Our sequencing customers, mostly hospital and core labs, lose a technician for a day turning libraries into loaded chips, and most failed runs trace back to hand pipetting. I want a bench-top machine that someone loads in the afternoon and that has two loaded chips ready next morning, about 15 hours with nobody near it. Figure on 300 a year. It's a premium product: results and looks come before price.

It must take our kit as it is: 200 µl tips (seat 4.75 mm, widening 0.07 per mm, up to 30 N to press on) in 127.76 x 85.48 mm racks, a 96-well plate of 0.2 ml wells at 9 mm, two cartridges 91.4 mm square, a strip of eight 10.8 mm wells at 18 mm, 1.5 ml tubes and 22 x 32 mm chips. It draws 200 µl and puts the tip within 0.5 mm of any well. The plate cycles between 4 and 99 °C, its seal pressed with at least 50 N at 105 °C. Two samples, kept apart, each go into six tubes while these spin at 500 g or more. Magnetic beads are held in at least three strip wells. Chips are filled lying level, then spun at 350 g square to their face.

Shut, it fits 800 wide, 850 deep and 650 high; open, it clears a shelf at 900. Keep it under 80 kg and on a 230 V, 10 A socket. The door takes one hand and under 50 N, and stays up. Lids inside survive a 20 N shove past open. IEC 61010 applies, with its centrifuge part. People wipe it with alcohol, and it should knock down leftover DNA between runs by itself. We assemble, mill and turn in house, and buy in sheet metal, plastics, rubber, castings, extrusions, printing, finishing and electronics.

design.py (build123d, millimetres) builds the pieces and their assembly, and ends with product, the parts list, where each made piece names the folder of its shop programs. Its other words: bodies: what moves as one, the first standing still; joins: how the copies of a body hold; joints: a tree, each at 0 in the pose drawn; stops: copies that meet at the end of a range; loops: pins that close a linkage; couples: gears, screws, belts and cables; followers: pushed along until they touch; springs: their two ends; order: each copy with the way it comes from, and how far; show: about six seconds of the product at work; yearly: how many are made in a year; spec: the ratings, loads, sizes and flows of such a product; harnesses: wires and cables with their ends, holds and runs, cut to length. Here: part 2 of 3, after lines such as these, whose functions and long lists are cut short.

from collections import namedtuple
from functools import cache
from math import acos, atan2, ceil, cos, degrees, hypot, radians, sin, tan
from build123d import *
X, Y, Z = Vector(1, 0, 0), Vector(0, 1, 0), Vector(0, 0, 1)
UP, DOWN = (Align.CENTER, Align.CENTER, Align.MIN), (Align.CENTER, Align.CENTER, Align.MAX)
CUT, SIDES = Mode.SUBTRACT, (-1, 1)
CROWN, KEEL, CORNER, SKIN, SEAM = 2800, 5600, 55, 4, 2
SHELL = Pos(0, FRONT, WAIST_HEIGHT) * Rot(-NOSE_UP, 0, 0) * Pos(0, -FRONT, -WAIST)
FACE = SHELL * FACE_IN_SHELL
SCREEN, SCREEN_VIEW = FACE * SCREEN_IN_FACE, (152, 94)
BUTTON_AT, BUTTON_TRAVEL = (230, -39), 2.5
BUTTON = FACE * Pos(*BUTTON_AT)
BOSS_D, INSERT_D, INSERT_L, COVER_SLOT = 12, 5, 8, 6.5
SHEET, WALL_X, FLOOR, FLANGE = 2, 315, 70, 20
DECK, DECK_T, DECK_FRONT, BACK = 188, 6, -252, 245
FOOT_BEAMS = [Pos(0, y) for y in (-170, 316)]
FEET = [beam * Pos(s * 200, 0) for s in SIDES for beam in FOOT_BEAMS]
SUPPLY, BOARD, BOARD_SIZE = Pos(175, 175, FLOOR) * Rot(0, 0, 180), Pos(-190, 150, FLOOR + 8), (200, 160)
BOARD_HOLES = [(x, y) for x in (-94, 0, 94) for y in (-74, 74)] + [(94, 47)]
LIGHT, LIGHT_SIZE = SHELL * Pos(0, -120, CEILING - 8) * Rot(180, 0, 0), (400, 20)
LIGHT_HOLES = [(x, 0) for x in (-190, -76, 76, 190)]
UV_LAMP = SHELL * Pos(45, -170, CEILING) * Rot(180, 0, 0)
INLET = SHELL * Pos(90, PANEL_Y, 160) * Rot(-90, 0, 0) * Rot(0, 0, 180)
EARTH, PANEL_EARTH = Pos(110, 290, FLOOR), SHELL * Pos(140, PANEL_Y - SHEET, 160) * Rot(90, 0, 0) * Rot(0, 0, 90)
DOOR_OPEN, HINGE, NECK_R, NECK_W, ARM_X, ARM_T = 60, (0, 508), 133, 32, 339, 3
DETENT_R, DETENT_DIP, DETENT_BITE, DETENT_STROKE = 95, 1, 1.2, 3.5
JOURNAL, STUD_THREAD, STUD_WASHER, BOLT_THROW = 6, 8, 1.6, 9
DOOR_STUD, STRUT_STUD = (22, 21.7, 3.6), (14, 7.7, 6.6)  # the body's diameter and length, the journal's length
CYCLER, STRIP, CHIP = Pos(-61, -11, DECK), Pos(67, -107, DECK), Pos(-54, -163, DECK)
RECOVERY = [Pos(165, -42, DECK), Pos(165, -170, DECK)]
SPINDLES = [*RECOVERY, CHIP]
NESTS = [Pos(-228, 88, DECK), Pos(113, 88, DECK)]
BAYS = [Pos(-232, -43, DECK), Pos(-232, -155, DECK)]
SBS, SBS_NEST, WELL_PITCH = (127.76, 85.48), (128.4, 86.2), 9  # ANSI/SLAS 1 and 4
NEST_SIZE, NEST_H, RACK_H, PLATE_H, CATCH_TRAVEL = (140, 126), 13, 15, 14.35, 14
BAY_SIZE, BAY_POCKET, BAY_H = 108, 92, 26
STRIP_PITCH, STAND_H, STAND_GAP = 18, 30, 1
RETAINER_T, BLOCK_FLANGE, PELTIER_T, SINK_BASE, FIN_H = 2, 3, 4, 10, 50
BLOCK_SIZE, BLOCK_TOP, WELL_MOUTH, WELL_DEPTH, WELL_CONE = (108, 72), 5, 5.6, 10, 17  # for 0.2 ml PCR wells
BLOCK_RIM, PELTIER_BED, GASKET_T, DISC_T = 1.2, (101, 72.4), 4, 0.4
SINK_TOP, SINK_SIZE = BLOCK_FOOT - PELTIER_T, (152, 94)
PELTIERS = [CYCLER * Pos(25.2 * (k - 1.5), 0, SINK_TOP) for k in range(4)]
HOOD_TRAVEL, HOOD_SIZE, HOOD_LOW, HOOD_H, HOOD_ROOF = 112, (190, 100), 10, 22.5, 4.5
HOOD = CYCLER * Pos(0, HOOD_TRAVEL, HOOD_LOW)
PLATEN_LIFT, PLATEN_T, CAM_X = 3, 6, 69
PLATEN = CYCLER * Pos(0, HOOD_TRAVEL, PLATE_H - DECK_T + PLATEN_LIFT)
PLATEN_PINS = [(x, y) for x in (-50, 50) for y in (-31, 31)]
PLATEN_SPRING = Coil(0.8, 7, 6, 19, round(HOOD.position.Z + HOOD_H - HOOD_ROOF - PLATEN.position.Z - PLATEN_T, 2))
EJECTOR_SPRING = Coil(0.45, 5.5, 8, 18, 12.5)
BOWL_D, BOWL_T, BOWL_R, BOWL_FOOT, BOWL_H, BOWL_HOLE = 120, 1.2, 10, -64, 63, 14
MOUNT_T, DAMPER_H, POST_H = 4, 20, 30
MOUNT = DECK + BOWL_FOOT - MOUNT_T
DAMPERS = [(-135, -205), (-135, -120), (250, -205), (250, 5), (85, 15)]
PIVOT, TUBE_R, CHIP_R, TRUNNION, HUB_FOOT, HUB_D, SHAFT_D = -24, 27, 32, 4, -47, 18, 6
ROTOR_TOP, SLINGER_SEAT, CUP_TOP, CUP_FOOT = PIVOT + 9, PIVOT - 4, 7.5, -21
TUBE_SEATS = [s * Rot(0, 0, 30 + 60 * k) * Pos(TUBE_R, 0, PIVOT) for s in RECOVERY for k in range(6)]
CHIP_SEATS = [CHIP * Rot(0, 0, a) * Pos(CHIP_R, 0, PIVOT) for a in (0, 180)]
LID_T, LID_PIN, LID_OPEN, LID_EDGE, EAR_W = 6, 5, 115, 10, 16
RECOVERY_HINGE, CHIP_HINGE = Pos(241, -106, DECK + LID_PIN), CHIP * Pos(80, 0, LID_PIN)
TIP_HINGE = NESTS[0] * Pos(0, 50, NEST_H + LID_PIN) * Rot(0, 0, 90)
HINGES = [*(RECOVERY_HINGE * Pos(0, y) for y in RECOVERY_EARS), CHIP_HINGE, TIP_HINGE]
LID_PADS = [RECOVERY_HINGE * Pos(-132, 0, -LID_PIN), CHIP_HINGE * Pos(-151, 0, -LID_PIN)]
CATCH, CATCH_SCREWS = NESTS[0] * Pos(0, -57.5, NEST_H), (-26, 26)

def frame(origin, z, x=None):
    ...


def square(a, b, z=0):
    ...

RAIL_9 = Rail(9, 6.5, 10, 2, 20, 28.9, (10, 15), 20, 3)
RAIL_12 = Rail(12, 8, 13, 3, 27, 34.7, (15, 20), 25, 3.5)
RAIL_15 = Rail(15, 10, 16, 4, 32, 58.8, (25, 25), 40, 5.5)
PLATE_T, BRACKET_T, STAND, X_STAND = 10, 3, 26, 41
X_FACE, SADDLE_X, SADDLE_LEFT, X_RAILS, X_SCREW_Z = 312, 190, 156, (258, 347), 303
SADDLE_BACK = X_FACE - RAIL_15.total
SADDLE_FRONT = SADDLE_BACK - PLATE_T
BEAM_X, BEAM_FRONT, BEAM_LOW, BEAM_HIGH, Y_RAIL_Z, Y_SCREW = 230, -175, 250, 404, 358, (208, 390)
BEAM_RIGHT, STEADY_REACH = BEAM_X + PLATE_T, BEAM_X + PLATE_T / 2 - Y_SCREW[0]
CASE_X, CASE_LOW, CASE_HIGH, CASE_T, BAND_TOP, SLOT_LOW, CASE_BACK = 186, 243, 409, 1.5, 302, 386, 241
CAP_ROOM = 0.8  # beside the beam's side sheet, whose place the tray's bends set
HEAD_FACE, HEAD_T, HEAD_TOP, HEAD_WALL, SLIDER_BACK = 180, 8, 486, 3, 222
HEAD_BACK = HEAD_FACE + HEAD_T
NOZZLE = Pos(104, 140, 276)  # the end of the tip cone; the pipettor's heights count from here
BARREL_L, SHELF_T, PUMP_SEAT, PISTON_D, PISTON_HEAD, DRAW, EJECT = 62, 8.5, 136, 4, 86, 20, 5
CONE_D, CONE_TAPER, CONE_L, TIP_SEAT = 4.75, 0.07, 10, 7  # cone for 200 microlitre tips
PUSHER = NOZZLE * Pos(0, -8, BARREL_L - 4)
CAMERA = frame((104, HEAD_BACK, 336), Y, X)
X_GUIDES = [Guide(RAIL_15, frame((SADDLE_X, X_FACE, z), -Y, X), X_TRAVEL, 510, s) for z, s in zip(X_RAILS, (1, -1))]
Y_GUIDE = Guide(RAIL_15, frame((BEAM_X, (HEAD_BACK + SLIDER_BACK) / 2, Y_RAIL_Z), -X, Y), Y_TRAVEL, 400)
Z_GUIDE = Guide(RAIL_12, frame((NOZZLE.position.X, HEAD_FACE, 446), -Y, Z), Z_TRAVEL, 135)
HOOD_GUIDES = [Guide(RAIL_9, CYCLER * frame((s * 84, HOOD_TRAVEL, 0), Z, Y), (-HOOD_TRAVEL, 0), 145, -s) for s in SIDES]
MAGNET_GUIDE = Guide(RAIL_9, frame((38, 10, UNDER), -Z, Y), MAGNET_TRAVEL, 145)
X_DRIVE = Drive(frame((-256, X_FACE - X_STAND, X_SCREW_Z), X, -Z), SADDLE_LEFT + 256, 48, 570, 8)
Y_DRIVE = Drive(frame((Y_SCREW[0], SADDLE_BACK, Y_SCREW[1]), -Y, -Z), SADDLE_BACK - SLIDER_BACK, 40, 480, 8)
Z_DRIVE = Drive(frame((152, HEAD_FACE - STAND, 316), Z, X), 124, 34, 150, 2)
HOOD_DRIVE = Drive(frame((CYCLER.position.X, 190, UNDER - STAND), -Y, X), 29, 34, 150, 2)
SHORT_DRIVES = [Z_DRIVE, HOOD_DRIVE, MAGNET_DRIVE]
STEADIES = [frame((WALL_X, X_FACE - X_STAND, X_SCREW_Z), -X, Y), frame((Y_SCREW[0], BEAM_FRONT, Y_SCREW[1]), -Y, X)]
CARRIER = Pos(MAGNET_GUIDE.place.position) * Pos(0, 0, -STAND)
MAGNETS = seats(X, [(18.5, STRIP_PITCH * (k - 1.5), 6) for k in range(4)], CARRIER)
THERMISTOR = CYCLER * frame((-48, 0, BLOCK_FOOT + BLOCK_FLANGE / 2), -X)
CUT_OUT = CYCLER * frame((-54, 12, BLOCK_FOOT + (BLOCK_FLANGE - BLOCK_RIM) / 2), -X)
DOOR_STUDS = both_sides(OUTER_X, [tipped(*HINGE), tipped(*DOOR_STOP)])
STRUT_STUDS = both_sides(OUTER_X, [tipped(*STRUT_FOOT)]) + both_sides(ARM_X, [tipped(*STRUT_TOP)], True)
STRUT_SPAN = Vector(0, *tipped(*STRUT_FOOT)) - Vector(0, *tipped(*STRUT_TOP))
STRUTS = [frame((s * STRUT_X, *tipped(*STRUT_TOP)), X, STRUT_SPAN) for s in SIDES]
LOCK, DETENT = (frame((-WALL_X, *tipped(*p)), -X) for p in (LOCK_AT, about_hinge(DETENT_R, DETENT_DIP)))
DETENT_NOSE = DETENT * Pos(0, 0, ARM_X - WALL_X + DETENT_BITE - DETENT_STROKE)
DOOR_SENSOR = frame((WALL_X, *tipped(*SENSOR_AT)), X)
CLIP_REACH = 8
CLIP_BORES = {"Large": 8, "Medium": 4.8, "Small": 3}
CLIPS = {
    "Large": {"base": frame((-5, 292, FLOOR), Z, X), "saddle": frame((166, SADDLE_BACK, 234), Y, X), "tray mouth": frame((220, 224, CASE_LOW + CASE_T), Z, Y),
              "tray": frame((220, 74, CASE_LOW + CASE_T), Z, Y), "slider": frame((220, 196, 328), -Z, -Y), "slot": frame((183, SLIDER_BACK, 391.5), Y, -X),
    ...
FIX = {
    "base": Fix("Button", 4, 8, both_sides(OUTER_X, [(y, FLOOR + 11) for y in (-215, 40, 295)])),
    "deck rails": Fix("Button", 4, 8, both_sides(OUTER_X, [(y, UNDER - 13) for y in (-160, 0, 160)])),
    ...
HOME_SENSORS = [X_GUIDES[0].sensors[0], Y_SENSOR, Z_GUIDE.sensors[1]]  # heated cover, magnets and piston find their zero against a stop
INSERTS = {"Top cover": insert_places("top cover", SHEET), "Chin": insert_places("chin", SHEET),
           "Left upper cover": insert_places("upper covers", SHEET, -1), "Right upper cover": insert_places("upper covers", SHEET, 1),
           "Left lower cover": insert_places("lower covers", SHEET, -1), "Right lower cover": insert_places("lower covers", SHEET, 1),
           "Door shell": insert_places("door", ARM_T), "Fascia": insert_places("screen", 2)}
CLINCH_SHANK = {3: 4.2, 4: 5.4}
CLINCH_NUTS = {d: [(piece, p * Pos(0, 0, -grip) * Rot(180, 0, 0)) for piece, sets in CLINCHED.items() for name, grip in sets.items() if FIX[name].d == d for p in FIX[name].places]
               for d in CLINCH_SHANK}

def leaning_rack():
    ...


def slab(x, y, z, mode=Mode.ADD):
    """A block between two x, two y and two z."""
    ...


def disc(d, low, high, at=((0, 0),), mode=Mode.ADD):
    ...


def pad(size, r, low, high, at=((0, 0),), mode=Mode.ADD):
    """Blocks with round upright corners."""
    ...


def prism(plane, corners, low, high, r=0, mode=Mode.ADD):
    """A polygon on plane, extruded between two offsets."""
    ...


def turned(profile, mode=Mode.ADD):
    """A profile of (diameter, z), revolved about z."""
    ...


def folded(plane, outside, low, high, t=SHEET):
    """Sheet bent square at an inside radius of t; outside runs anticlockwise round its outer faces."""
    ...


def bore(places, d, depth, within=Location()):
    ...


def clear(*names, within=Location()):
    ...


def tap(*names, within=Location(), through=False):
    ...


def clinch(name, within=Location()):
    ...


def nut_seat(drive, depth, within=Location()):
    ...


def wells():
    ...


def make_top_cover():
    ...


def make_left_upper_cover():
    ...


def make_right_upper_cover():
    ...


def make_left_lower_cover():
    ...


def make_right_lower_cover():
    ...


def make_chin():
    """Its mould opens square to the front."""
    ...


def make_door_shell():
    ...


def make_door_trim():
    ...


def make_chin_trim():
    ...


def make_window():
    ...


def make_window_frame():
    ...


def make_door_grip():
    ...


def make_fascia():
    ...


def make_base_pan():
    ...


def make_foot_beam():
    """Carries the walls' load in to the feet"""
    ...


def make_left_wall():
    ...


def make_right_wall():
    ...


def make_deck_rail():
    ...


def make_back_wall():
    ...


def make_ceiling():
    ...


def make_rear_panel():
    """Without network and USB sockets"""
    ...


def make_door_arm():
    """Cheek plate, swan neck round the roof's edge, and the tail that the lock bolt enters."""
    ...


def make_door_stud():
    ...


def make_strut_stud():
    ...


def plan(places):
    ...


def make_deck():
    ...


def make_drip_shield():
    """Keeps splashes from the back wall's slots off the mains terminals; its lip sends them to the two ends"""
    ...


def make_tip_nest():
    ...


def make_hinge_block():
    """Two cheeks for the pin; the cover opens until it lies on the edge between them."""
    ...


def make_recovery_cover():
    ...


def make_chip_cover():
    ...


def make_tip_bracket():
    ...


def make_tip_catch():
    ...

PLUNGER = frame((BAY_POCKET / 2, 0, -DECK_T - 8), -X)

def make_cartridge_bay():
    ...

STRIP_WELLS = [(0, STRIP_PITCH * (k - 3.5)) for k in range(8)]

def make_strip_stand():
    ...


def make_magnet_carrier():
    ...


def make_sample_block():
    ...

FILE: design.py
def make_block_retainer():
    with BuildPart() as part:
        pad((SINK_SIZE[0], 98), 4, -DECK_T - RETAINER_T, -DECK_T)
        pad((BLOCK_SIZE[0] + 0.4, BLOCK_SIZE[1] + 0.4), 3.5, -20, 0, mode=CUT)
        clear("stack", within=CYCLER)
    return part.part


def make_cycler_gasket():
    """Closes the gap round the Peltier modules against condensate; squeezed by 30%, but drawn free"""
    with BuildPart() as part:
        pad((121, 87), 4, 0, GASKET_T)
        pad((108, 78), 3, 0, GASKET_T, mode=CUT)
    return part.part


def sink_section():
    half, root = SINK_SIZE[0] / 2, SINK_TOP - SINK_BASE
    fins = [(10 * k + dx, z) for k in range(-6, 7) for dx, z in ((-1.6, root), (-1, root - FIN_H), (1, root - FIN_H), (1.6, root))]
    return [(-half, SINK_TOP), (-half, root), *fins, (half, root), (half, SINK_TOP)]


def make_heat_sink():
    with BuildPart() as part:
        prism(Plane.XZ, sink_section(), -SINK_SIZE[1] / 2, SINK_SIZE[1] / 2)
        clear("stack", within=CYCLER)
    return part.part


def make_cycler_hood():
    with BuildPart() as part:
        pad(HOOD_SIZE, 8, 0, HOOD_H)
        chamfer(part.edges().group_by(Axis.Z)[-1], 0.5)
        for pocket in ((146, 78.4), (112, 82)):  # the narrow ends guide the platen below, its pins above
            pad(pocket, 7, 0, HOOD_H - HOOD_ROOF, mode=CUT)
        for s in SIDES:
            slab((s * (CAM_X - 4), s * (CAM_X + 4)), (-60, 60), (0, 4), CUT)  # over the cams
        slab((-26, -18), (30, 60), (0, 13), CUT)  # for the heater's leads
        disc(4.4, 0, HOOD_H, PLATEN_PINS, CUT)
        clear("hood", within=HOOD)
        tap("hood arm", within=HOOD, through=True)
    return part.part


CAM_PINS = [frame((s * 56, 0, PLATEN_T / 2), X * s) for s in SIDES]


def make_heated_platen():
    with BuildPart() as part:
        pad((128, 78), 5, 0, PLATEN_T)
        disc(3.98, 0, PLATEN_T, PLATEN_PINS, CUT)
        bore([p * Pos(0, 0, 8) for p in CAM_PINS], 3.98, 10)
    return part.part


def make_cover_cam():
    """Holds the platen up until it is over the plate, then lets its springs press it down."""
    top = PLATEN.position.Z - DECK + PLATEN_T / 2 - 2
    low = top - PLATEN_LIFT - 1  # clear of the pin, so that the plate takes the springs' force
    with BuildPart() as part:
        prism(Plane.YZ, [(-12, 0), (HOOD_TRAVEL + 8, 0), (HOOD_TRAVEL + 8, top), (11, top), (0, low), (-12, low)], -3, 3)
        tap("cams", within=CYCLER * Pos(CAM_X, 0))
    return part.part


def make_hood_arm():
    axis = -HOOD_LOW - DECK_T - STAND
    with BuildPart() as part:
        prism(Plane.XZ, [(-13, axis - 12), (13, axis - 12), (13, axis + 10), (7, axis + 10), (7, 19), (-7, 19), (-7, axis + 10), (-13, axis + 10)],
              -HOOD_SIZE[1] / 2 - PLATE_T, -HOOD_SIZE[1] / 2, 2.5)
        nut_seat(HOOD_DRIVE, PLATE_T, HOOD)
        clear("hood arm", within=HOOD)
        tap("hood nut", within=HOOD, through=True)
        tap("hood clip", within=HOOD)
    return part.part


# ---------------------------------------------------------------- centrifuges

def make_spindle_plate():
    with BuildPart() as part:
        prism(Plane.XY, [(-150, -220), (265, -220), (265, 28), (72, 28), (72, -8), (100, -8), (100, -105), (-150, -105)], MOUNT, MOUNT + MOUNT_T, 10)
        disc(BOWL_HOLE, MOUNT, DECK, plan(SPINDLES), CUT)
        clear("spindles", "dampers")
    return part.part


def make_bowl():
    with BuildPart() as part:
        disc(BOWL_D + 2 * BOWL_T, -BOWL_T, BOWL_H - BOWL_T)
        fillet(part.edges().sort_by(Axis.Z)[0], BOWL_R + BOWL_T)
        offset(amount=-BOWL_T, openings=part.faces().sort_by(Axis.Z)[-1])
        disc(BOWL_HOLE, -BOWL_T, 0, mode=CUT)
        clear("spindles", within=CHIP * Pos(0, 0, BOWL_FOOT + BOWL_T))
    return part.part


SET_SCREW = frame((SHAFT_D / 2 - 0.5 + 6, 0, HUB_FOOT + 6), X)
SLINGER_SCREW = frame((0, -(SHAFT_D - 0.02) / 2 - 8, SLINGER_SEAT - 2.8), -Y)


def hub(top):
    """Reamed for the motor's shaft, with a set screw on its flat."""
    disc(HUB_D, HUB_FOOT, top)
    disc(SHAFT_D + 0.02, HUB_FOOT, 0, mode=CUT)
    bore([SET_SCREW * Pos(0, 0, 1)], 4, 9)


def make_recovery_rotor():
    with BuildPart() as part:
        disc(76, PIVOT - 11, ROTOR_TOP)
        disc(34, SLINGER_SEAT, ROTOR_TOP, mode=CUT)
        with BuildSketch(Plane.XY.offset(ROTOR_TOP)):
            with PolarLocations(30, 6, 30):
                RectangleRounded(30, 15, 4.5)
        extrude(amount=-20, mode=CUT)
        with BuildSketch(Plane.XY.offset(PIVOT - TRUNNION / 2)):  # grooves for the buckets' trunnions
            with PolarLocations(TUBE_R, 6, 30):
                SlotOverall(24, TRUNNION + 0.3, rotation=90)
        extrude(amount=20, mode=CUT)
        hub(PIVOT - 11)
        bore([SLINGER_SCREW * Pos(0, 0, 5)], 3, 14)
    return part.part


SLINGER = [(0, -4.6), (SHAFT_D - 0.02, -4.6), (SHAFT_D - 0.02, 0), (26, 0), (26, 11), (14, 11), (14, 8), (22, 8), (22, 3), (0, 3)]


def make_slinger():
    """Liquid dropped into the spinning cup leaves by six outlets, each facing a tube. It lifts out to be washed."""
    with BuildPart() as part:
        turned(SLINGER)
        bore([Rot(0, 0, 30 + 60 * k) * frame((13, 0, PIVOT - SLINGER_SEAT), X) for k in range(6)], 1.5, 3)
    return part.part


def make_tube_bucket():
    slope = 2 * tan(radians(0.6))
    with BuildPart() as part:
        turned([(0, CUP_FOOT), (14.4 + CUP_FOOT * slope, CUP_FOOT), (14.4, 0), (14.4 - CUP_TOP * slope, CUP_TOP), (0, CUP_TOP)])
        Cylinder(TRUNNION / 2, 20.5, rotation=(90, 0, 0))
        turned([(0, CUP_FOOT), (11, CUP_FOOT), (11 + (CUP_TOP - CUP_FOOT) * slope, CUP_TOP), (0, CUP_TOP)], CUT)  # for 1.5 ml tubes
    return part.part


def make_chip_rotor():
    top = PIVOT + 4
    with BuildPart() as part:
        disc(102, top - 10, top)
        pad((50, 44.6), 5, top - 10, top, [(s * 40, 0) for s in SIDES], CUT)
        pad((14, 14), 4.5, top - 10, top, [(0, s * 30) for s in SIDES], CUT)
        with BuildSketch(Plane.XY.offset(PIVOT - 1.5)):  # grooves for the buckets' pins
            with Locations([(s * CHIP_R, 0) for s in SIDES]):
                SlotOverall(56, 3.2, rotation=90)
        extrude(amount=10, mode=CUT)
        disc(2, top - 2, top, [(0, -10), (-3, 10), (3, 10)], CUT)  # marks of places one and two
        hub(top - 10)
    return part.part


CHIP_OUTLINE = [(-11, -16), (11, -16), (11, 10), (5, 16), (-11, 16)]  # one corner is keyed
BUCKET_PINS = [frame((0, s * 18, 0), Y * s) for s in SIDES]
ADAPTER_TABS = [frame((x, s * 18, -5), Y * s) for x in (-7, 7) for s in SIDES]


def make_chip_bucket():
    with BuildPart() as part:
        pad((28, 44), 3, -14, 3.5)
        slab((-14, 14), (-18, 18), (-9, 4), CUT)
        with BuildSketch(Plane.XY.offset(-11)) as seat:
            Polygon(*CHIP_OUTLINE, align=None)
            fillet(seat.vertices(), 2)
            offset(amount=0.2)
        extrude(amount=2, mode=CUT)
        bore([p * Pos(0, 0, 4) for p in BUCKET_PINS], 2.98, 4)
        bore([p * Pos(0, 0, 4) for p in ADAPTER_TABS], 2.8, 4)
    return part.part


# ---------------------------------------------------------------- gantry

def make_x_plate():
    with BuildPart() as part:
        slab((-WALL_X, WALL_X), (X_FACE, X_FACE + PLATE_T), (238, 365))
        bore([FIX["beam"].places[0] * Pos(0, 0, 30)], 10.5, 30)  # reach for the beam's lower screw
        tap("x plate")
        tap("x rails", "x stops", "x bracket", "x sensor", through=True)
    return part.part


def make_saddle():
    with BuildPart() as part:
        prism(Plane.XZ, [(SADDLE_LEFT, 226), (176, 226), (176, 240), (BEAM_RIGHT + 1, 240), (BEAM_RIGHT + 1, 413), (184, 413), (184, 366), (SADDLE_LEFT, 366)],
              -SADDLE_BACK, -SADDLE_FRONT, 4)
        bore([Y_DRIVE.place * Pos(0, 0, PLATE_T)], 22.5, PLATE_T)
        clear("saddle", "x block", "beam", "y motor")
        tap("saddle clip", "y motor clip", through=True)
    return part.part


def make_x_nut_block():
    with BuildPart() as part:
        slab((-15, 15), (-12, X_STAND - RAIL_15.total - PLATE_T), (0, 24))
        nut_seat(X_DRIVE, 24, X_DRIVE.nut)
        tap("x nut", "x block", within=X_DRIVE.nut)
    return part.part


def bracket(drive, stand, name):
    """Angle for a NEMA 17 flange."""
    with BuildPart() as part:
        folded(Plane.YZ, [(-22, 0), (stand, 0), (stand, 23)], -22, 22, BRACKET_T)
        disc(22.5, 0, BRACKET_T, mode=CUT)
        clear(f"{name} motor", f"{name} bracket", within=drive.place)
    return part.part


def make_x_motor_bracket():
    return bracket(X_DRIVE, X_STAND, "x")


def make_motor_bracket():
    return bracket(Z_DRIVE, STAND, "z")


def make_screw_steady():
    with BuildPart() as part:
        pad((STEADY_REACH + 13, 26), 3, 0, PLATE_T, [(STEADY_REACH / 2 - 1.5, 0)])
        disc(8.1, 0, PLATE_T, mode=CUT)
        clear("y steady", within=STEADIES[1])
    return part.part


def make_beam_plate():
    with BuildPart() as part:
        slab((BEAM_X, BEAM_RIGHT), (BEAM_FRONT, SADDLE_FRONT), (BEAM_LOW, BEAM_HIGH))
        prism(Plane.YZ, [(BACK - 1.5, 281), (300, 281), (300, 374), (BACK - 1.5, 374)], BEAM_X, BEAM_RIGHT, 4.5, CUT)
        tap("beam", "y steady")
        tap("y rail", "y stops", "y sensor", "beam roof", "beam tray", "beam cap", through=True)
    return part.part


def make_y_slider():
    """Sits on the beam's carriage, holds the nut, and reaches through the slot to the head"""
    seat = BEAM_X - RAIL_15.total
    left = seat - 12.5
    with BuildPart() as part:
        prism(Plane.XZ, [(130, 388), (left, 388), (left, 328), (226, 328), (226, 338), (seat, 338), (seat, 378), (226, 378), (226, 402), (130, 402)],
              -SLIDER_BACK, -HEAD_BACK, 4.2)
        nut_seat(Y_DRIVE, 40)
        clear("slider")
        tap("y nut", "head", "slider clip", "slot clip")
    return part.part


def make_beam_roof():
    with BuildPart() as part:
        folded(Plane.XZ, [(BEAM_RIGHT + CASE_T, 384), (BEAM_RIGHT + CASE_T, CASE_HIGH), (CASE_X, CASE_HIGH)], -CASE_BACK, -BEAM_FRONT, CASE_T)
        clear("beam roof")
    return part.part


def make_beam_tray():
    left = CASE_X + CASE_T
    with BuildPart() as part:
        folded(Plane.XZ, [(left, BAND_TOP + 14), (left, CASE_LOW), (BEAM_RIGHT + CASE_T, CASE_LOW), (BEAM_RIGHT + CASE_T, 265)], -CASE_BACK, -BEAM_FRONT, CASE_T)
        clear("beam tray")
        clinch("Beam tray")
    return part.part


def make_beam_side():
    with BuildPart() as part:
        slab((CASE_X, CASE_X + CASE_T), (BEAM_FRONT, CASE_BACK), (BAND_TOP, SLOT_LOW))
        clear("beam side")
    return part.part


def make_beam_cap():
    nose, mouth = BEAM_FRONT - 27, BEAM_FRONT + 11
    with BuildPart() as part:
        slab((CASE_X - 3, BEAM_RIGHT + 5), (nose, mouth), (CASE_LOW - 3.5, CASE_HIGH + 3.5))
        fillet(part.edges().filter_by(lambda e: e.center().Y < mouth - 1), 4)
        slab((CASE_X - CAP_ROOM, BEAM_RIGHT + 2), (nose + 3, mouth), (CASE_LOW - 0.5, CASE_HIGH + 0.5), CUT)
        slab((BEAM_RIGHT, BEAM_RIGHT + 3), (nose + 3, mouth), (275, 340))  # seats on the beam
        clear("beam cap")
    return part.part


def head_form(inset):
    """The pipettor's hood, and the shallower post round the lift motor."""
    back = CASE_BACK + inset
    with BuildPart() as part:
        prism(Plane.XY, [(73 + inset, 100 + inset), (134 - inset, 100 + inset), (134 - inset, 126 + inset), (181 - inset, 126 + inset), (181 - inset, back), (73 + inset, back)],
              226 + inset, HEAD_TOP - inset)
        fillet(part.edges().filter_by(Axis.Z).filter_by(lambda e: e.center().Y < 200), 7 - inset)
    return part.part


def make_head_cover():
    with BuildPart() as part:
        add(head_form(0))
        fillet(part.edges().group_by(Axis.Z)[-1].filter_by(lambda e: e.center().Y < CASE_BACK - 1), HEAD_WALL)
        add(head_form(HEAD_WALL), mode=CUT)
        slab((0, 121), (0, 300), (200, 313), CUT)
        slab((0, 142), (0, 126), (200, 313), CUT)
        prism(Plane.XY, [(121, 126), (143, 126), (143, 129), (124, 129), (124, CASE_BACK), (121, CASE_BACK)], 226, 313)
        slab((170, 190), (HEAD_BACK - 2, 300), (SLOT_LOW - 1, CASE_HIGH), CUT)  # for the slider and the cable
        clear("head cover")
    return part.part


def make_head_plate():
    with BuildPart() as part:
        slab((86, 176), (HEAD_FACE, HEAD_BACK), (316, HEAD_TOP - HEAD_WALL))
        clear("head")
        tap("head cover", "pump clip")
        tap("z rail", "z stops", "z bracket", "z sensor", "camera", "head clip", "z sensor clip", through=True)
    return part.part


# ---------------------------------------------------------------- pipettor

def make_pipettor_frame():
    with BuildPart() as part:
        slab((-14, 14), (18, 27), (BARREL_L, 190))
        slab((-14, 14), (-14, 27), (BARREL_L, BARREL_L + SHELF_T))
        slab((-14, 14), (-14, 27), (PUMP_SEAT - 7, PUMP_SEAT))
        disc(PISTON_D + 0.2, BARREL_L, BARREL_L + SHELF_T, [(0, 0), (0, -8)], CUT)
        disc(22.2, PUMP_SEAT - 7, PUMP_SEAT, mode=CUT)  # NEMA 11
        clear("z slide", "z arm", "pump", "barrel", within=NOZZLE)
    return part.part


def make_z_nut_arm():
    with BuildPart() as part:
        slab((NOZZLE.position.X + 14 - Z_DRIVE.nut.position.X, 12), (-11, 13), (0, 26))
        nut_seat(Z_DRIVE, 26, Z_DRIVE.nut)
        tap("z nut", "z arm", within=Z_DRIVE.nut)
    return part.part


NECK_D = CONE_D + CONE_TAPER * CONE_L
BARREL_OUT = [(CONE_D, 0), (NECK_D, CONE_L), (NECK_D, 18), (8, 18), (8, BARREL_L - 4), (23, BARREL_L - 4), (23, BARREL_L)]
GLAND_D, GLAND_H, CHAMBER_D, CHAMBER_END = 6.5, 2, 4.2, 22


def make_barrel():
    """Without a port for a pressure sensor"""
    with BuildPart() as part:
        turned([*BARREL_OUT, (GLAND_D, BARREL_L), (GLAND_D, BARREL_L - GLAND_H), (CHAMBER_D, BARREL_L - GLAND_H), (CHAMBER_D, CHAMBER_END), (2, CHAMBER_END - 0.4), (2, 0)])
        disc(4.3, BARREL_L - 4, BARREL_L, [(0, -8)], CUT)
        tap("barrel", within=NOZZLE)
    return part.part


SLEEVE_OUT = [(7.6, TIP_SEAT + 1), (11.5, 16), (11.5, BARREL_L - 11), (23, BARREL_L - 11), (23, BARREL_L - 4)]
SLEEVE_BORE, SLEEVE_MOUTH, SLEEVE_STEP = 8.2, 5.8, 17


def make_ejector_sleeve():
    with BuildPart() as part:
        turned([*SLEEVE_OUT, (SLEEVE_BORE, BARREL_L - 4), (SLEEVE_BORE, SLEEVE_STEP), (SLEEVE_MOUTH, SLEEVE_STEP - 0.45), (SLEEVE_MOUTH, TIP_SEAT + 1)])
        bore([PUSHER], 3, 7, NOZZLE)
    return part.part


PISTON_HEAD_OUT, PISTON_SEAT = [(22, 0), (22, 3), (10, 3), (10, 18)], 9.5


def make_piston_head():
    """Joins the ground piston to the actuator; past empty, its rim drives the ejector"""
    with BuildPart() as part:
        turned([*PISTON_HEAD_OUT, (3, 18), (3, PISTON_SEAT + 0.2), (3.98, PISTON_SEAT), (3.98, 0)])
    return part.part


def spring(coil):
    """The room that the coils take, at the fitted length."""
    with BuildPart() as part:
        disc(coil.outer, 0, coil.fitted)
        disc(coil.outer - 2 * coil.wire, 0, coil.fitted, mode=CUT)
    return part.part


def make_platen_spring():
    return spring(PLATEN_SPRING)


def make_ejector_spring():
    return spring(EJECTOR_SPRING)


def board(size, holes):
    with BuildPart() as part:
        Box(*size, 1.6, align=UP)
        disc(3.2, 0, 1.6, holes, CUT)
    return part.part


def make_control_board():
    return board(BOARD_SIZE, BOARD_HOLES)


def make_light_board():
    return board(LIGHT_SIZE, LIGHT_HOLES)


# ---------------------------------------------------------------- bought parts

HEADS = {("Cap", 2.5): (4.5, 2.5, 2), ("Cap", 3): (5.5, 3, 2.5), ("Cap", 4): (7, 4, 3), ("Cap", 5): (8.5, 5, 4), ("Cap", 6): (10, 6, 5),
         ("Button", 3): (5.7, 1.65, 2), ("Button", 4): (7.6, 2.2, 2.5), ("Button", 5): (9.5, 2.75, 3)}  # diameter, height, key


def hexagon(flats, low, high, mode=Mode.ADD):
    with BuildSketch(Plane.XY.offset(low)) as outline:
        RegularPolygon(flats / 2, 6, major_radius=False)
    extrude(outline.sketch, high - low, mode=mode)


def make_screw(head, d, length):
    across, high, key = HEADS[head, d]
    crown = [(across, high)] if head == "Cap" else [(across, 0.3 * high), (0.55 * across, high)]
    with BuildPart() as part:
        turned([(0, -length), (d, -length), (d, 0), (across, 0), *crown, (0, high)])
        hexagon(key, 0.45 * high, high, CUT)
    return part.part


def make_round(*steps, hole=0):
    """Pins, washers, standoffs and the like, from steps of (diameter, low, high)."""
    with BuildPart() as part:
        for step in steps:
            disc(*step)
        if hole:
            disc(hole, -100, 100, mode=CUT)
    return part.part


def make_nut(d, flats, high):
    with BuildPart() as part:
        hexagon(flats, 0, high)
        disc(d, 0, high, mode=CUT)
    return part.part


def make_shoulder_screw(length):
    with BuildPart() as part:
        turned([(0, -6), (3, -6), (3, 0), (4, 0), (4, length), (7, length), (7, length + 3), (0, length + 3)])
        hexagon(2, length + 1.2, length + 3, CUT)
    return part.part


def make_e_clip():
    with BuildPart() as part:
        turned([(5, 0), (11, 0), (11, 0.7), (5, 0.7)])
        slab((0, 6), (-2.05, 2.05), (0, 1), CUT)
    return part.part


def make_damper():
    with BuildPart() as part:
        turned([(0, -18), (6, -18), (6, 0), (20, 0), (20, DAMPER_H), (6, DAMPER_H), (6, DAMPER_H - 7), (0, DAMPER_H - 7)])
    return part.part


def make_rail(guide):
    rail = guide.rail
    with BuildPart() as part:
        Box(guide.length, rail.width, rail.height, align=UP)
        for s in SIDES:
            slab((-300, 300), (s * (rail.width / 2 - 1), s * rail.width), (0.55 * rail.height, 0.75 * rail.height), CUT)
        disc(3.5, 0, rail.height, guide.holes, CUT)
        disc(6, rail.seat, rail.height, guide.holes, CUT)
    return part.part


def make_carriage(rail):
    along, half = (-rail.car_l / 2, rail.car_l / 2), rail.width / 2 + 0.04
    with BuildPart() as part:
        slab(along, (-rail.car_w / 2, rail.car_w / 2), (rail.gap, rail.total))
        slab(along, (-half, half), (0, rail.height + 0.04), CUT)
        for s in SIDES:
            slab(along, (s * (half - 1), s * half), (0.55 * rail.height + 0.04, 0.75 * rail.height - 0.04))
        disc(3, rail.total - 4.6 + (rail == RAIL_9) * 1.2, rail.total, square(*rail.holes), CUT)
    return part.part


def stepper(side, length, pitch, thread):
    with BuildSketch() as outline:
        Rectangle(side, side)
        chamfer(outline.vertices(), side / 14)
    extrude(outline.sketch, -length)
    disc(22, 0, 2)
    disc(thread, -4.5, 0, square(pitch, pitch), CUT)


def make_stepper(drive):
    with BuildPart() as part:
        stepper(42.3, drive.body, 31, 3)
        disc(8.1, -20, 2, mode=CUT)
    return part.part


def make_lead_nut():
    with BuildPart() as part:
        disc(10.2, -13.5, 1.5)
        disc(22, -3.5, 0)
        disc(8.1, -14, 2, mode=CUT)
        with PolarLocations(8, 4):
            Hole(1.75)
    return part.part


def make_pump_motor():
    with BuildPart() as part:
        stepper(28, 45, 23, 2.5)
        disc(15, 0, 11)
        disc(6.1, -40, 11, mode=CUT)
    return part.part


def make_spindle_motor():
    with BuildPart() as part:
        disc(42, -40, 0)
        disc(BOWL_HOLE - 0.2, 0, 5)
        disc(SHAFT_D + 0.06, -30, 5, mode=CUT)
        disc(3, -6, 0, square(22, 22), CUT)
    return part.part


def make_spindle_shaft():
    with BuildPart() as part:
        disc(SHAFT_D, -30, 35)
        slab((SHAFT_D / 2 - 0.5, 4), (-3, 3), (21, 35), CUT)
    return part.part


def eye(at, way):
    """A gas spring's flat eye."""
    disc(12, -3, 3, [(at, 0)])
    slab((at, at + 16 * way), (-4, 4), (-3, 3))
    disc(6.1, -3, 3, [(at, 0)], CUT)


def make_strut_tube():
    with BuildPart() as part:
        eye(0, 1)
        with Locations(frame((16, 0, 0), X)):
            Cylinder(7.5, 295, align=UP)
        bore([frame((311, 0, 0), X)], 6.1, 290)
    return part.part


def make_strut_rod():
    with BuildPart() as part:
        eye(0, -1)
        with Locations(frame((-16, 0, 0), -X)):
            Cylinder(3, 295, align=UP)
    return part.part


def make_door_lock():
    with BuildPart() as part:
        turned([(0, -40), (22, -40), (22, 0), (12, 0), (12, 21), (6.1, 21), (6.1, -10 - BOLT_THROW), (0, -10 - BOLT_THROW)])
    return part.part


def make_detent():
    with BuildPart() as part:
        turned([(0, -33), (16, -33), (16, 0), (9.88, 0), (9.88, -0.6), (10.1, -0.6), (10.1, -10), (0, -10)])
        hexagon(8, -33, -26.6, CUT)
    return part.part


def make_detent_ball():
    with BuildPart() as part:
        with Locations((0, 0, DETENT_STROKE - 5)):
            Sphere(5)
    return part.part


def make_home_sensor():
    with BuildPart() as part:
        slab((0, 16), (-3.5, 3.5), (0, 6))
        disc(3.2, 0, 6, [(11, 0)], CUT)
    return part.part


def make_camera():
    with BuildPart() as part:
        slab((-16, 16), (-20, 12), (0, 3))
        slab((-15, 15), (-11, 12), (0, 29))
        with Locations(frame((0, 12, 15), Y)):
            Cylinder(7, 10, align=UP)
        clear("camera", within=CAMERA)
    return part.part


def make_touchscreen():
    with BuildPart() as part:
        slab((-82.5, 82.5), (-50, 50), (-SKIN - INSERT_L - 2, -SKIN))
        slab((-99, 99), (-42, 42), (-SKIN - INSERT_L - 2, -SKIN - INSERT_L))
        clear("screen", within=SCREEN)
    return part.part


def make_button_body():
    with BuildPart() as part:
        turned([(0, -26), (14, -26), (14, -15), (16, -15), (16, 0), (18, 0), (18, 1.2), (16.4, 2), (12.2, 2), (12.2, -0.5 - BUTTON_TRAVEL), (0, -0.5 - BUTTON_TRAVEL)])
    return part.part


TERMINALS = [(104, 9.5 * k - 54.25, 28) for k in range(9)]  # L, N, earth, three minus, three plus


def make_power_supply():
    with BuildPart() as part:
        slab((-112.5, 95.5), (-62, 62), (0, 41))
        slab((95, 112.5), (-62, 62), (0, 1.5))
        slab((95, 110.5), (-60, 27.5), (0, 28))
        disc(6.6, 28, 30.5, TERMINALS)
        disc(60, 40, 41, [(-74.5, 0)], CUT)
        disc(4, 0, 4, square(150, 50), CUT)
    return part.part


INLET_TABS = [(-7, 14), (7, 14), (0, -11.5)]  # L, N, earth


def make_inlet():
    with BuildPart() as part:
        pad((31, 51.5), 2, 0, 3)
        pad((50, 12), 5, 0, 3)
        pad((27.1, 47.1), 2.3, -24, 0)
        prism(Plane.XY, [(-12.3, -21.8), (12.3, -21.8), (12.3, -10.2), (7.3, -5.2), (-7.3, -5.2), (-12.3, -10.2)], -13.5, 3, mode=CUT)
        with Locations((-7, -15.5, -6), (7, -15.5, -6), (0, -11.5, -6)):
            Box(2, 4, 15.5)
        with Locations([(*p, -28) for p in INLET_TABS]):
            Box(0.8, 4.8, 8)
        prism(Plane.XZ, [(-9, 3), (9, 3), (9, 7)], -20, -8)  # rocker
        disc(3.4, 0, 3, [(-20, 0), (20, 0)], CUT)
    return part.part


def make_fan_frame():
    with BuildPart() as part:
        pad((120, 120), 6, 0, 38)
        disc(115, 0, 38, mode=CUT)
        disc(50, 34, 38)
        slab((-58, 58), (-2.5, 2.5), (34, 38))
        slab((-2.5, 2.5), (-58, 58), (34, 38))
        disc(8, 10, 34)
        disc(4.3, 0, 38, square(105, 105), CUT)
    return part.part


def make_fan_rotor():
    with BuildPart() as part:
        disc(50, 3, 33.5)
        with Locations((0, 0, 18)), PolarLocations(38, 7):
            Box(33, 32, 1.5, rotation=(50, 0, 0))
        disc(8.1, 9.9, 34, mode=CUT)
    return part.part


def make_uv_lamp():
    with BuildPart() as part:
        slab((-31, 31), (-10, 10), (0, 2))
        pad((42, 20), 3, 0, 28)
        disc(12, 28, 30)
        clear("uv lamp", within=UV_LAMP)
    return part.part


def make_peltier():
    with BuildPart() as part:
        Box(25, 72, PELTIER_T, align=UP)
        with Locations([frame((s * 4, -36, 0.8), -Y) for s in SIDES]):
            Cylinder(0.7, 12, align=UP)
    return part.part


def make_mat(length, width):
    with BuildPart() as part:
        Box(length, width, 1.5, align=UP)
    return part.part


def make_o_ring():
    with BuildPart() as part:
        Torus((PISTON_D + 1.5) / 2, 0.75)
    return part.part


def make_ball_plunger():
    with BuildPart() as part:
        disc(5, -12, 0)
        with Locations((0, 0, -1.2)):
            Sphere(1.5)
    return part.part


def make_cable_clip(d):
    with BuildPart() as part:
        slab((-4, 4), (-4, CLIP_REACH), (0, 2))
        with Locations(frame((0, CLIP_REACH, d / 2 + 1), X)):
            Cylinder(d / 2 + 1, 8)
            Cylinder(d / 2, 8, mode=CUT)
        disc(3.4, 0, 2, mode=CUT)
    return part.part


# ---------------------------------------------------------------- labware

def make_tip_rack():
    with BuildPart() as part:
        pad(SBS, 3, 0, RACK_H)
        chamfer(part.edges().group_by(Axis.Z)[-1], 1)
        pad((SBS[0] - 4, SBS[1] - 4), 1, 0, RACK_H - 2, mode=CUT)
        with Locations((0, 0, RACK_H)), wells():
            Hole(2.9, 3)
    return part.part


def make_tip():
    """200 microlitres; z = 0 is the top of the collar."""
    with BuildPart() as part:
        turned([(5.2, 0), (7, 0), (7, -10), (5.6, -10), (1.1, -51), (0.5, -51), (4.5, -10)])
    return part.part


def make_pcr_plate():
    mouth, slope = BLOCK_TOP + DECK_T, tan(radians(WELL_CONE / 2))
    with BuildPart() as well:
        turned([(0, 1.5), (WELL_MOUTH - 2 * slope * (mouth - 1.5), 1.5), (WELL_MOUTH + 2 * slope * (PLATE_H - mouth), PLATE_H), (0, PLATE_H)])
    with BuildPart() as part:
        pad(SBS, 3, 0, 2.41)
        pad((124, 82), 3, 0, PLATE_H)
        pad((121, 79), 2, 0, PLATE_H - 1, mode=CUT)
        with wells():
            add(well.part)
        with Locations((0, 0, 2)), wells():
            Cone(1.1, 2.9, PLATE_H - 2, align=UP, mode=CUT)
    return part.part


def make_cartridge():
    with BuildPart() as part:
        pad((BAY_POCKET - 0.6, BAY_POCKET - 0.6), 7, 0, 36)
        pad((11, 7), 3, 4, 36, [(x, WELL_PITCH * (k - 3.5)) for x in (-27, -9) for k in range(8)], CUT)
        disc(11, 4, 36, [(x, 2 * WELL_PITCH * (k - 1.5)) for x in (9, 27) for k in range(4)], CUT)
    return part.part


def make_strip():
    with BuildPart() as part:
        pad((36, 168), 4, 0, 1.5)
        slab((-8, 8), (-84, -82), (0, 12))  # finger tab
        disc(10.8, -31, 0, STRIP_WELLS)
        disc(9.2, -30, 1.5, STRIP_WELLS, CUT)
    return part.part


def make_tube():
    with BuildPart() as part:
        turned([(0, -38), (3.6, -38), (10.6, -20), (10.8, 0), (13, 0), (13, 1.2), (9.2, 1.2), (9, -20), (2.4, -37), (0, -37)])
    return part.part


def make_chip():
    with BuildPart() as part:
        prism(Plane.XY, CHIP_OUTLINE, -11, -8.5, 2)
    return part.part


def make_chip_adapter():
    with BuildPart() as part:
        pad((24, 35.6), 3, -8.5, -1)
        with Locations((-6, 0, -8.5), (6, 0, -8.5)):
            Cone(0.6, 4, 7.5, align=UP, mode=CUT)
        for s in SIDES:
            slab((-12, 12), (s * 14.5, s * 16.8), (-8.5, -2), CUT)
        with Locations([p * Pos(0, 0, -0.2) for p in ADAPTER_TABS]):
            Cone(1.4, 0.8, 0.6, align=UP)
    return part.part


# ---------------------------------------------------------------- assembly

def screws_of(*kind):
    screw = make_screw(*kind)
    return [place * screw for fix in FIX.values() if fix[:3] == kind for place in fix.places]


def each(places, piece, shift=Location()):
    return [place * shift * piece for place in places]


MOTOR_FACE = Pos(0, 0, BOWL_FOOT - MOUNT_T)
SHORT_GUIDES = [*HOOD_GUIDES, MAGNET_GUIDE]
RACK_TIPS = [NESTS[0] * Pos(-5.5 * WELL_PITCH, WELL_PITCH * (k - 3.5), RACK_H + 10) for k in range(8)]
STAND_HEATER = STRIP * frame((13, 0, -DECK_T - STAND_H / 2), X, Y)
ROD_END = NOZZLE * Pos(0, 0, PISTON_HEAD + 18)

if __name__ == "__main__":
    assembly = Compound(children=[
        Location() * make_base_pan(),  # Base pan-1
        *each(FOOT_BEAMS, make_foot_beam()),  # Foot beam
        Location() * make_left_wall(),  # Left wall-1
        Location() * make_right_wall(),  # Right wall-1
        *each([Rot(0, 0, 180), Location()], make_deck_rail()),  # Deck rail
        Location() * make_back_wall(),  # Back wall-1
        SHELL * make_ceiling(),  # Ceiling-1
        SHELL * make_rear_panel(),  # Rear panel-1
        *each([p for _, p in CLINCH_NUTS[3]], make_round((CLINCH_SHANK[3], -0.9, 0), (6.3, 0, 1.5), hole=3)),  # Clinch nut M3
        *each([p for _, p in CLINCH_NUTS[4]], make_round((CLINCH_SHANK[4], -0.9, 0), (7.9, 0, 2), hole=4)),  # Clinch nut M4
        *each(FEET, make_round((40, 0, 12), (10, 0, 82))),  # Foot
        *each([p * Pos(0, 0, z) for z in (FLOOR - 2 * SHEET - 8.4, FLOOR) for p in FEET], make_nut(10, 16, 8.4)),  # Foot nut
        SHELL * make_top_cover(),  # Top cover-1
        SHELL * make_left_upper_cover(),  # Left upper cover-1
        SHELL * make_right_upper_cover(),  # Right upper cover-1
        SHELL * make_left_lower_cover(),  # Left lower cover-1
        SHELL * make_right_lower_cover(),  # Right lower cover-1
        FACE * make_chin(),  # Chin-1
        FACE * make_chin_trim(),  # Chin trim-1
        FACE * make_fascia(),  # Fascia-1
        *each(sum(INSERTS.values(), []), make_round((INSERT_D, -INSERT_L, 0), hole=4)),  # Insert
        SCREEN * make_touchscreen(),  # Touchscreen-1
        BUTTON * make_button_body(),  # Power switch-1
        BUTTON * make_round((12, -0.5, 2.3)),  # Power button-1
        BUTTON * Pos(0, 0, -SKIN - 3) * make_nut(16, 18, 3),  # Power switch nut-1
        SHELL * make_door_shell(),  # Door shell-1
        FACE * make_door_trim(),  # Door trim-1
        FACE * make_window_frame(),  # Window frame-1
        FACE * make_window(),  # Window-1
        FACE * make_door_grip(),  # Door grip-1
        *each([SHELL * Pos(-ARM_X - ARM_T, 0), SHELL * Pos(ARM_X, 0)], make_door_arm()),  # Door arm
        *each(DOOR_STUDS, make_door_stud()),  # Door stud
        *each(STRUT_STUDS, make_strut_stud()),  # Strut stud
        *each(DOOR_STUDS, make_round((18, 0, STUD_WASHER), hole=6.4), Pos(0, 0, -SHEET - STUD_WASHER)),  # Stud washer
        *each([p * Pos(0, 0, -t - 3.2) for p, t in zip(DOOR_STUDS + STRUT_STUDS, [SHEET + STUD_WASHER] * 4 + [SHEET] * 2 + [ARM_T] * 2)], make_nut(6, 10, 3.2)),  # Stud nut
        *each([p * Pos(0, 0, sum(size[1:])) for places, size in ((DOOR_STUDS, DOOR_STUD), (STRUT_STUDS, STRUT_STUD)) for p in places], make_e_clip()),  # E-clip
        *each(STRUTS, make_strut_tube()),  # Gas spring tube
        *each(STRUTS, make_strut_rod(), Pos(STRUT_SPAN.length, 0)),  # Gas spring rod
        LOCK * make_door_lock(),  # Door lock-1
        LOCK * make_round((6, -10, 30)),  # Lock bolt-1
        DOOR_SENSOR * make_round((12, -23, 17), (10.5, 17, 22)),  # Door sensor-1
        *each([LOCK * Pos(0, 0, SHEET), DOOR_SENSOR * Pos(0, 0, SHEET), DOOR_SENSOR * Pos(0, 0, -6)], make_nut(12, 18, 6)),  # Barrel nut
        DETENT_NOSE * make_detent(),  # Detent-1
        DETENT_NOSE * make_detent_ball(),  # Detent ball-1
        *each([DETENT * Pos(0, 0, z) for z in (SHEET, -8)], make_nut(16, 24, 8)),  # Detent nut
        Location() * make_deck(),  # Deck-1
        Location() * make_drip_shield(),  # Drip shield-1
        *each(NESTS, make_tip_nest()),  # Tip nest
        TIP_HINGE * make_tip_bracket(),  # Tip bracket-1
        CATCH * make_tip_catch(),  # Tip catch-1
        *each([CATCH * Pos(x, 0) for x in CATCH_SCREWS], make_shoulder_screw(6)),  # Catch screw
        *each([CATCH * Pos(x, 0) for x in CATCH_SCREWS], make_round((9, 0, 0.7), hole=4.3), Pos(0, 0, 5.3)),  # Wave washer
        *each(HINGES, make_hinge_block()),  # Hinge block
        *each(HINGES, make_round((3, 0, 28)), frame((0, -14, 0), Y)),  # Hinge pin
        RECOVERY_HINGE * Rot(0, LID_OPEN, 0) * make_recovery_cover(),  # Recovery cover-1
        CHIP_HINGE * make_chip_cover(),  # Chip cover-1
        *each(LID_PADS, make_round((8, -2, 0)), Rot(180, 0, 0)),  # Cover pad
        *each(BAYS, make_cartridge_bay()),  # Cartridge bay
        *each(BAYS, make_ball_plunger(), PLUNGER),  # Ball plunger
        STRIP * make_strip_stand(),  # Strip stand-1
        *each(FIX["stand"].places, make_round((9, 0, STAND_GAP), hole=4.3), Pos(0, 0, -STAND_H)),  # Stand washer
        STAND_HEATER * make_mat(120, 24),  # Stand heater-1
        CARRIER * make_magnet_carrier(),  # Magnet carrier-1
        *each(MAGNETS, make_round((10, 0, 3))),  # Magnet
        CYCLER * make_sample_block(),  # Sample block-1
        CYCLER * make_block_retainer(),  # Block retainer-1
        CYCLER * Pos(0, 0, SINK_TOP) * make_cycler_gasket(),  # Cycler gasket-1
        *each(PELTIERS, make_peltier()),  # Peltier module
        THERMISTOR * make_round((1.5, 0, 17)),  # Thermistor-1
        CUT_OUT * make_round((2, 0, 9)),  # Thermal fuse-1
        CYCLER * make_heat_sink(),  # Heat sink-1
        *each([p * Pos(0, 0, -k * DISC_T) for k in (2, 1) for p in FIX["stack"].places], make_round((8, 0, DISC_T), hole=4.2)),  # Disc spring
        CYCLER * Pos(0, 0, FLOOR - DECK) * make_fan_frame(),  # Fan-1
        CYCLER * Pos(0, 0, FLOOR - DECK) * make_fan_rotor(),  # Fan rotor-1
        HOOD * make_cycler_hood(),  # Cycler hood-1
        HOOD * make_hood_arm(),  # Hood arm-1
        PLATEN * make_heated_platen(),  # Heated platen-1
        PLATEN * Pos(0, 0, PLATEN_T) * make_mat(110, 50),  # Cover heater-1
        *each([PLATEN * Pos(p) for p in PLATEN_PINS], make_round((4, 0, 24))),  # Platen pin
        *each([PLATEN * Pos(*p, PLATEN_T) for p in PLATEN_PINS], make_platen_spring()),  # Platen spring
        *each([PLATEN * p for p in CAM_PINS], make_round((4, 0, 16))),  # Cam pin
        *each([CYCLER * Pos(s * CAM_X, 0) for s in SIDES], make_cover_cam()),  # Cover cam
        *each([Pos(*p, FLOOR) for p in DAMPERS], make_nut(6, 10, POST_H)),  # Damper post
        *each([Pos(*p, FLOOR + POST_H) for p in DAMPERS], make_damper()),  # Damper
        Location() * make_spindle_plate(),  # Spindle plate-1
        *each(SPINDLES, make_spindle_motor(), MOTOR_FACE),  # Spindle motor
        *each(SPINDLES, make_spindle_shaft(), MOTOR_FACE),  # Spindle shaft
        *each(SPINDLES, make_bowl(), Pos(0, 0, BOWL_FOOT + BOWL_T)),  # Bowl
        *each(SPINDLES, make_round((4, -6, 0)), SET_SCREW),  # Set screw
        *each(RECOVERY, make_recovery_rotor()),  # Recovery rotor
        *each(RECOVERY, make_slinger(), Pos(0, 0, SLINGER_SEAT)),  # Slinger
        *each(RECOVERY, make_round((3, -8, 0)), SLINGER_SCREW),  # Slinger screw
        *each(TUBE_SEATS, make_tube_bucket()),  # Tube bucket
        CHIP * make_chip_rotor(),  # Chip rotor-1
        *each(CHIP_SEATS, make_chip_bucket()),  # Chip bucket
        *each([s * p for s in CHIP_SEATS for p in BUCKET_PINS], make_round((3, 0, 8))),  # Bucket pin

        *each([g.middle for g in X_GUIDES], make_rail(X_GUIDES[0])),  # X rail
        *each([g.place for g in X_GUIDES], make_carriage(RAIL_15)),  # X carriage
        Y_GUIDE.middle * make_rail(Y_GUIDE),  # Y rail-1
        Y_GUIDE.place * make_carriage(RAIL_15),  # Y carriage-1
        Z_GUIDE.middle * make_rail(Z_GUIDE),  # Z rail-1
        Z_GUIDE.place * make_carriage(RAIL_12),  # Z carriage-1
        *each([g.middle for g in SHORT_GUIDES], make_rail(MAGNET_GUIDE)),  # Short rail
        *each([g.place for g in SHORT_GUIDES], make_carriage(RAIL_9)),  # Short carriage
        X_DRIVE.place * make_stepper(X_DRIVE),  # X motor-1
        X_DRIVE.place * make_round((8, -20, X_DRIVE.length)),  # X lead screw-1
        X_DRIVE.nut * make_lead_nut(),  # X nut-1
        Y_DRIVE.place * make_stepper(Y_DRIVE),  # Y motor-1
        Y_DRIVE.place * make_round((8, -20, Y_DRIVE.length)),  # Y lead screw-1
        Y_DRIVE.nut * make_lead_nut(),  # Y nut-1
        *each([d.place for d in SHORT_DRIVES], make_stepper(Z_DRIVE)),  # Short motor
        *each([d.place for d in SHORT_DRIVES], make_round((8, -20, Z_DRIVE.length))),  # Short lead screw
        *each([d.nut for d in SHORT_DRIVES], make_lead_nut()),  # Short nut
        *each([d.place for d in SHORT_DRIVES], make_motor_bracket()),  # Motor bracket
        X_DRIVE.place * make_x_motor_bracket(),  # X motor bracket-1
        *each(STEADIES, make_screw_steady()),  # Screw steady
        *each(HOME_SENSORS, make_home_sensor()),  # Home sensor
        Location() * make_x_plate(),  # X plate-1
        Location() * make_saddle(),  # Saddle-1
        X_DRIVE.nut * make_x_nut_block(),  # X nut block-1
        Location() * make_beam_plate(),  # Beam plate-1
        Location() * make_y_slider(),  # Y slider-1
        Location() * make_beam_roof(),  # Beam roof-1
        Location() * make_beam_tray(),  # Beam tray-1
        Location() * make_beam_side(),  # Beam side-1
        Location() * make_beam_cap(),  # Beam cap-1
        Location() * make_head_plate(),  # Head plate-1
        Location() * make_head_cover(),  # Head cover-1
        CAMERA * make_camera(),  # Camera-1
        NOZZLE * make_pipettor_frame(),  # Pipettor frame-1
        Z_DRIVE.nut * make_z_nut_arm(),  # Z nut arm-1
        NOZZLE * make_barrel(),  # Barrel-1
        NOZZLE * Pos(0, 0, BARREL_L - GLAND_H / 2) * make_o_ring(),  # Piston seal-1
        NOZZLE * Pos(0, 0, PISTON_HEAD + 8 - 60) * make_round((PISTON_D, 0, 60)),  # Piston-1
        NOZZLE * Pos(0, 0, PISTON_HEAD) * make_piston_head(),  # Piston head-1
        NOZZLE * Pos(0, 0, PUMP_SEAT) * Rot(180, 0, 0) * make_pump_motor(),  # Pump motor-1
        ROD_END * make_round((3, -5, 0), (6, 0, PUMP_SEAT + 40 - PISTON_HEAD - 18 - DRAW)),  # Pump rod-1
        NOZZLE * make_ejector_sleeve(),  # Ejector sleeve-1
        PUSHER * make_shoulder_screw(25),  # Ejector pusher-1
        PUSHER * Pos(0, 0, 4 + SHELF_T) * make_ejector_spring(),  # Ejector spring-1
        SUPPLY * make_power_supply(),  # Power supply-1
        INLET * make_inlet(),  # Mains inlet-1
        *each([p * Pos(0, 0, z) for p in (EARTH, PANEL_EARTH) for z in (0, 4)], make_nut(4, 7, 3.2)),  # Earth nut
        BOARD * make_control_board(),  # Control board-1
        LIGHT * make_light_board(),  # Light board-1
        *each(FIX["board"].places + FIX["light"].places, make_round((4.2, 0, 10), hole=3), Pos(0, 0, -11.6)),  # Standoff
        UV_LAMP * make_uv_lamp(),  # UV lamp-1
        *each(CLIPS["Large"].values(), make_cable_clip(CLIP_BORES["Large"])),  # Large cable clip
        *each(CLIPS["Medium"].values(), make_cable_clip(CLIP_BORES["Medium"])),  # Medium cable clip
        *each(CLIPS["Small"].values(), make_cable_clip(CLIP_BORES["Small"])),  # Small cable clip
        *each([NESTS[0], leaning_rack()], make_tip_rack()),  # Tip rack
        *each(RACK_TIPS, make_tip()),  # Tip
        CYCLER * Pos(0, 0, -DECK_T) * make_pcr_plate(),  # PCR plate-1
        *each(BAYS, make_cartridge(), Pos(0, 0, 4 - DECK_T - BAY_H)),  # Cartridge
        STRIP * make_strip(),  # Enrichment strip-1
        *each(TUBE_SEATS[7::3], make_tube(), Pos(0, 0, CUP_TOP)),  # Recovery tube
        *each(CHIP_SEATS, make_chip()),  # Chip
        *each(CHIP_SEATS, make_chip_adapter()),  # Chip adapter
        *screws_of("Button", 3, 6),  # Button screw M3x6
        *screws_of("Button", 3, 12),  # Button screw M3x12
        *screws_of("Button", 3, 25),  # Button screw M3x25
        *screws_of("Button", 4, 5),  # Button screw M4x5
        *screws_of("Button", 4, 8),  # Button screw M4x8
        *screws_of("Button", 4, 12),  # Button screw M4x12
        *screws_of("Button", 4, 16),  # Button screw M4x16
        *screws_of("Button", 5, 12),  # Button screw M5x12
        *screws_of("Cap", 2.5, 10),  # Cap screw M2.5x10
        *screws_of("Cap", 3, 8),  # Cap screw M3x8
        *screws_of("Cap", 3, 10),  # Cap screw M3x10
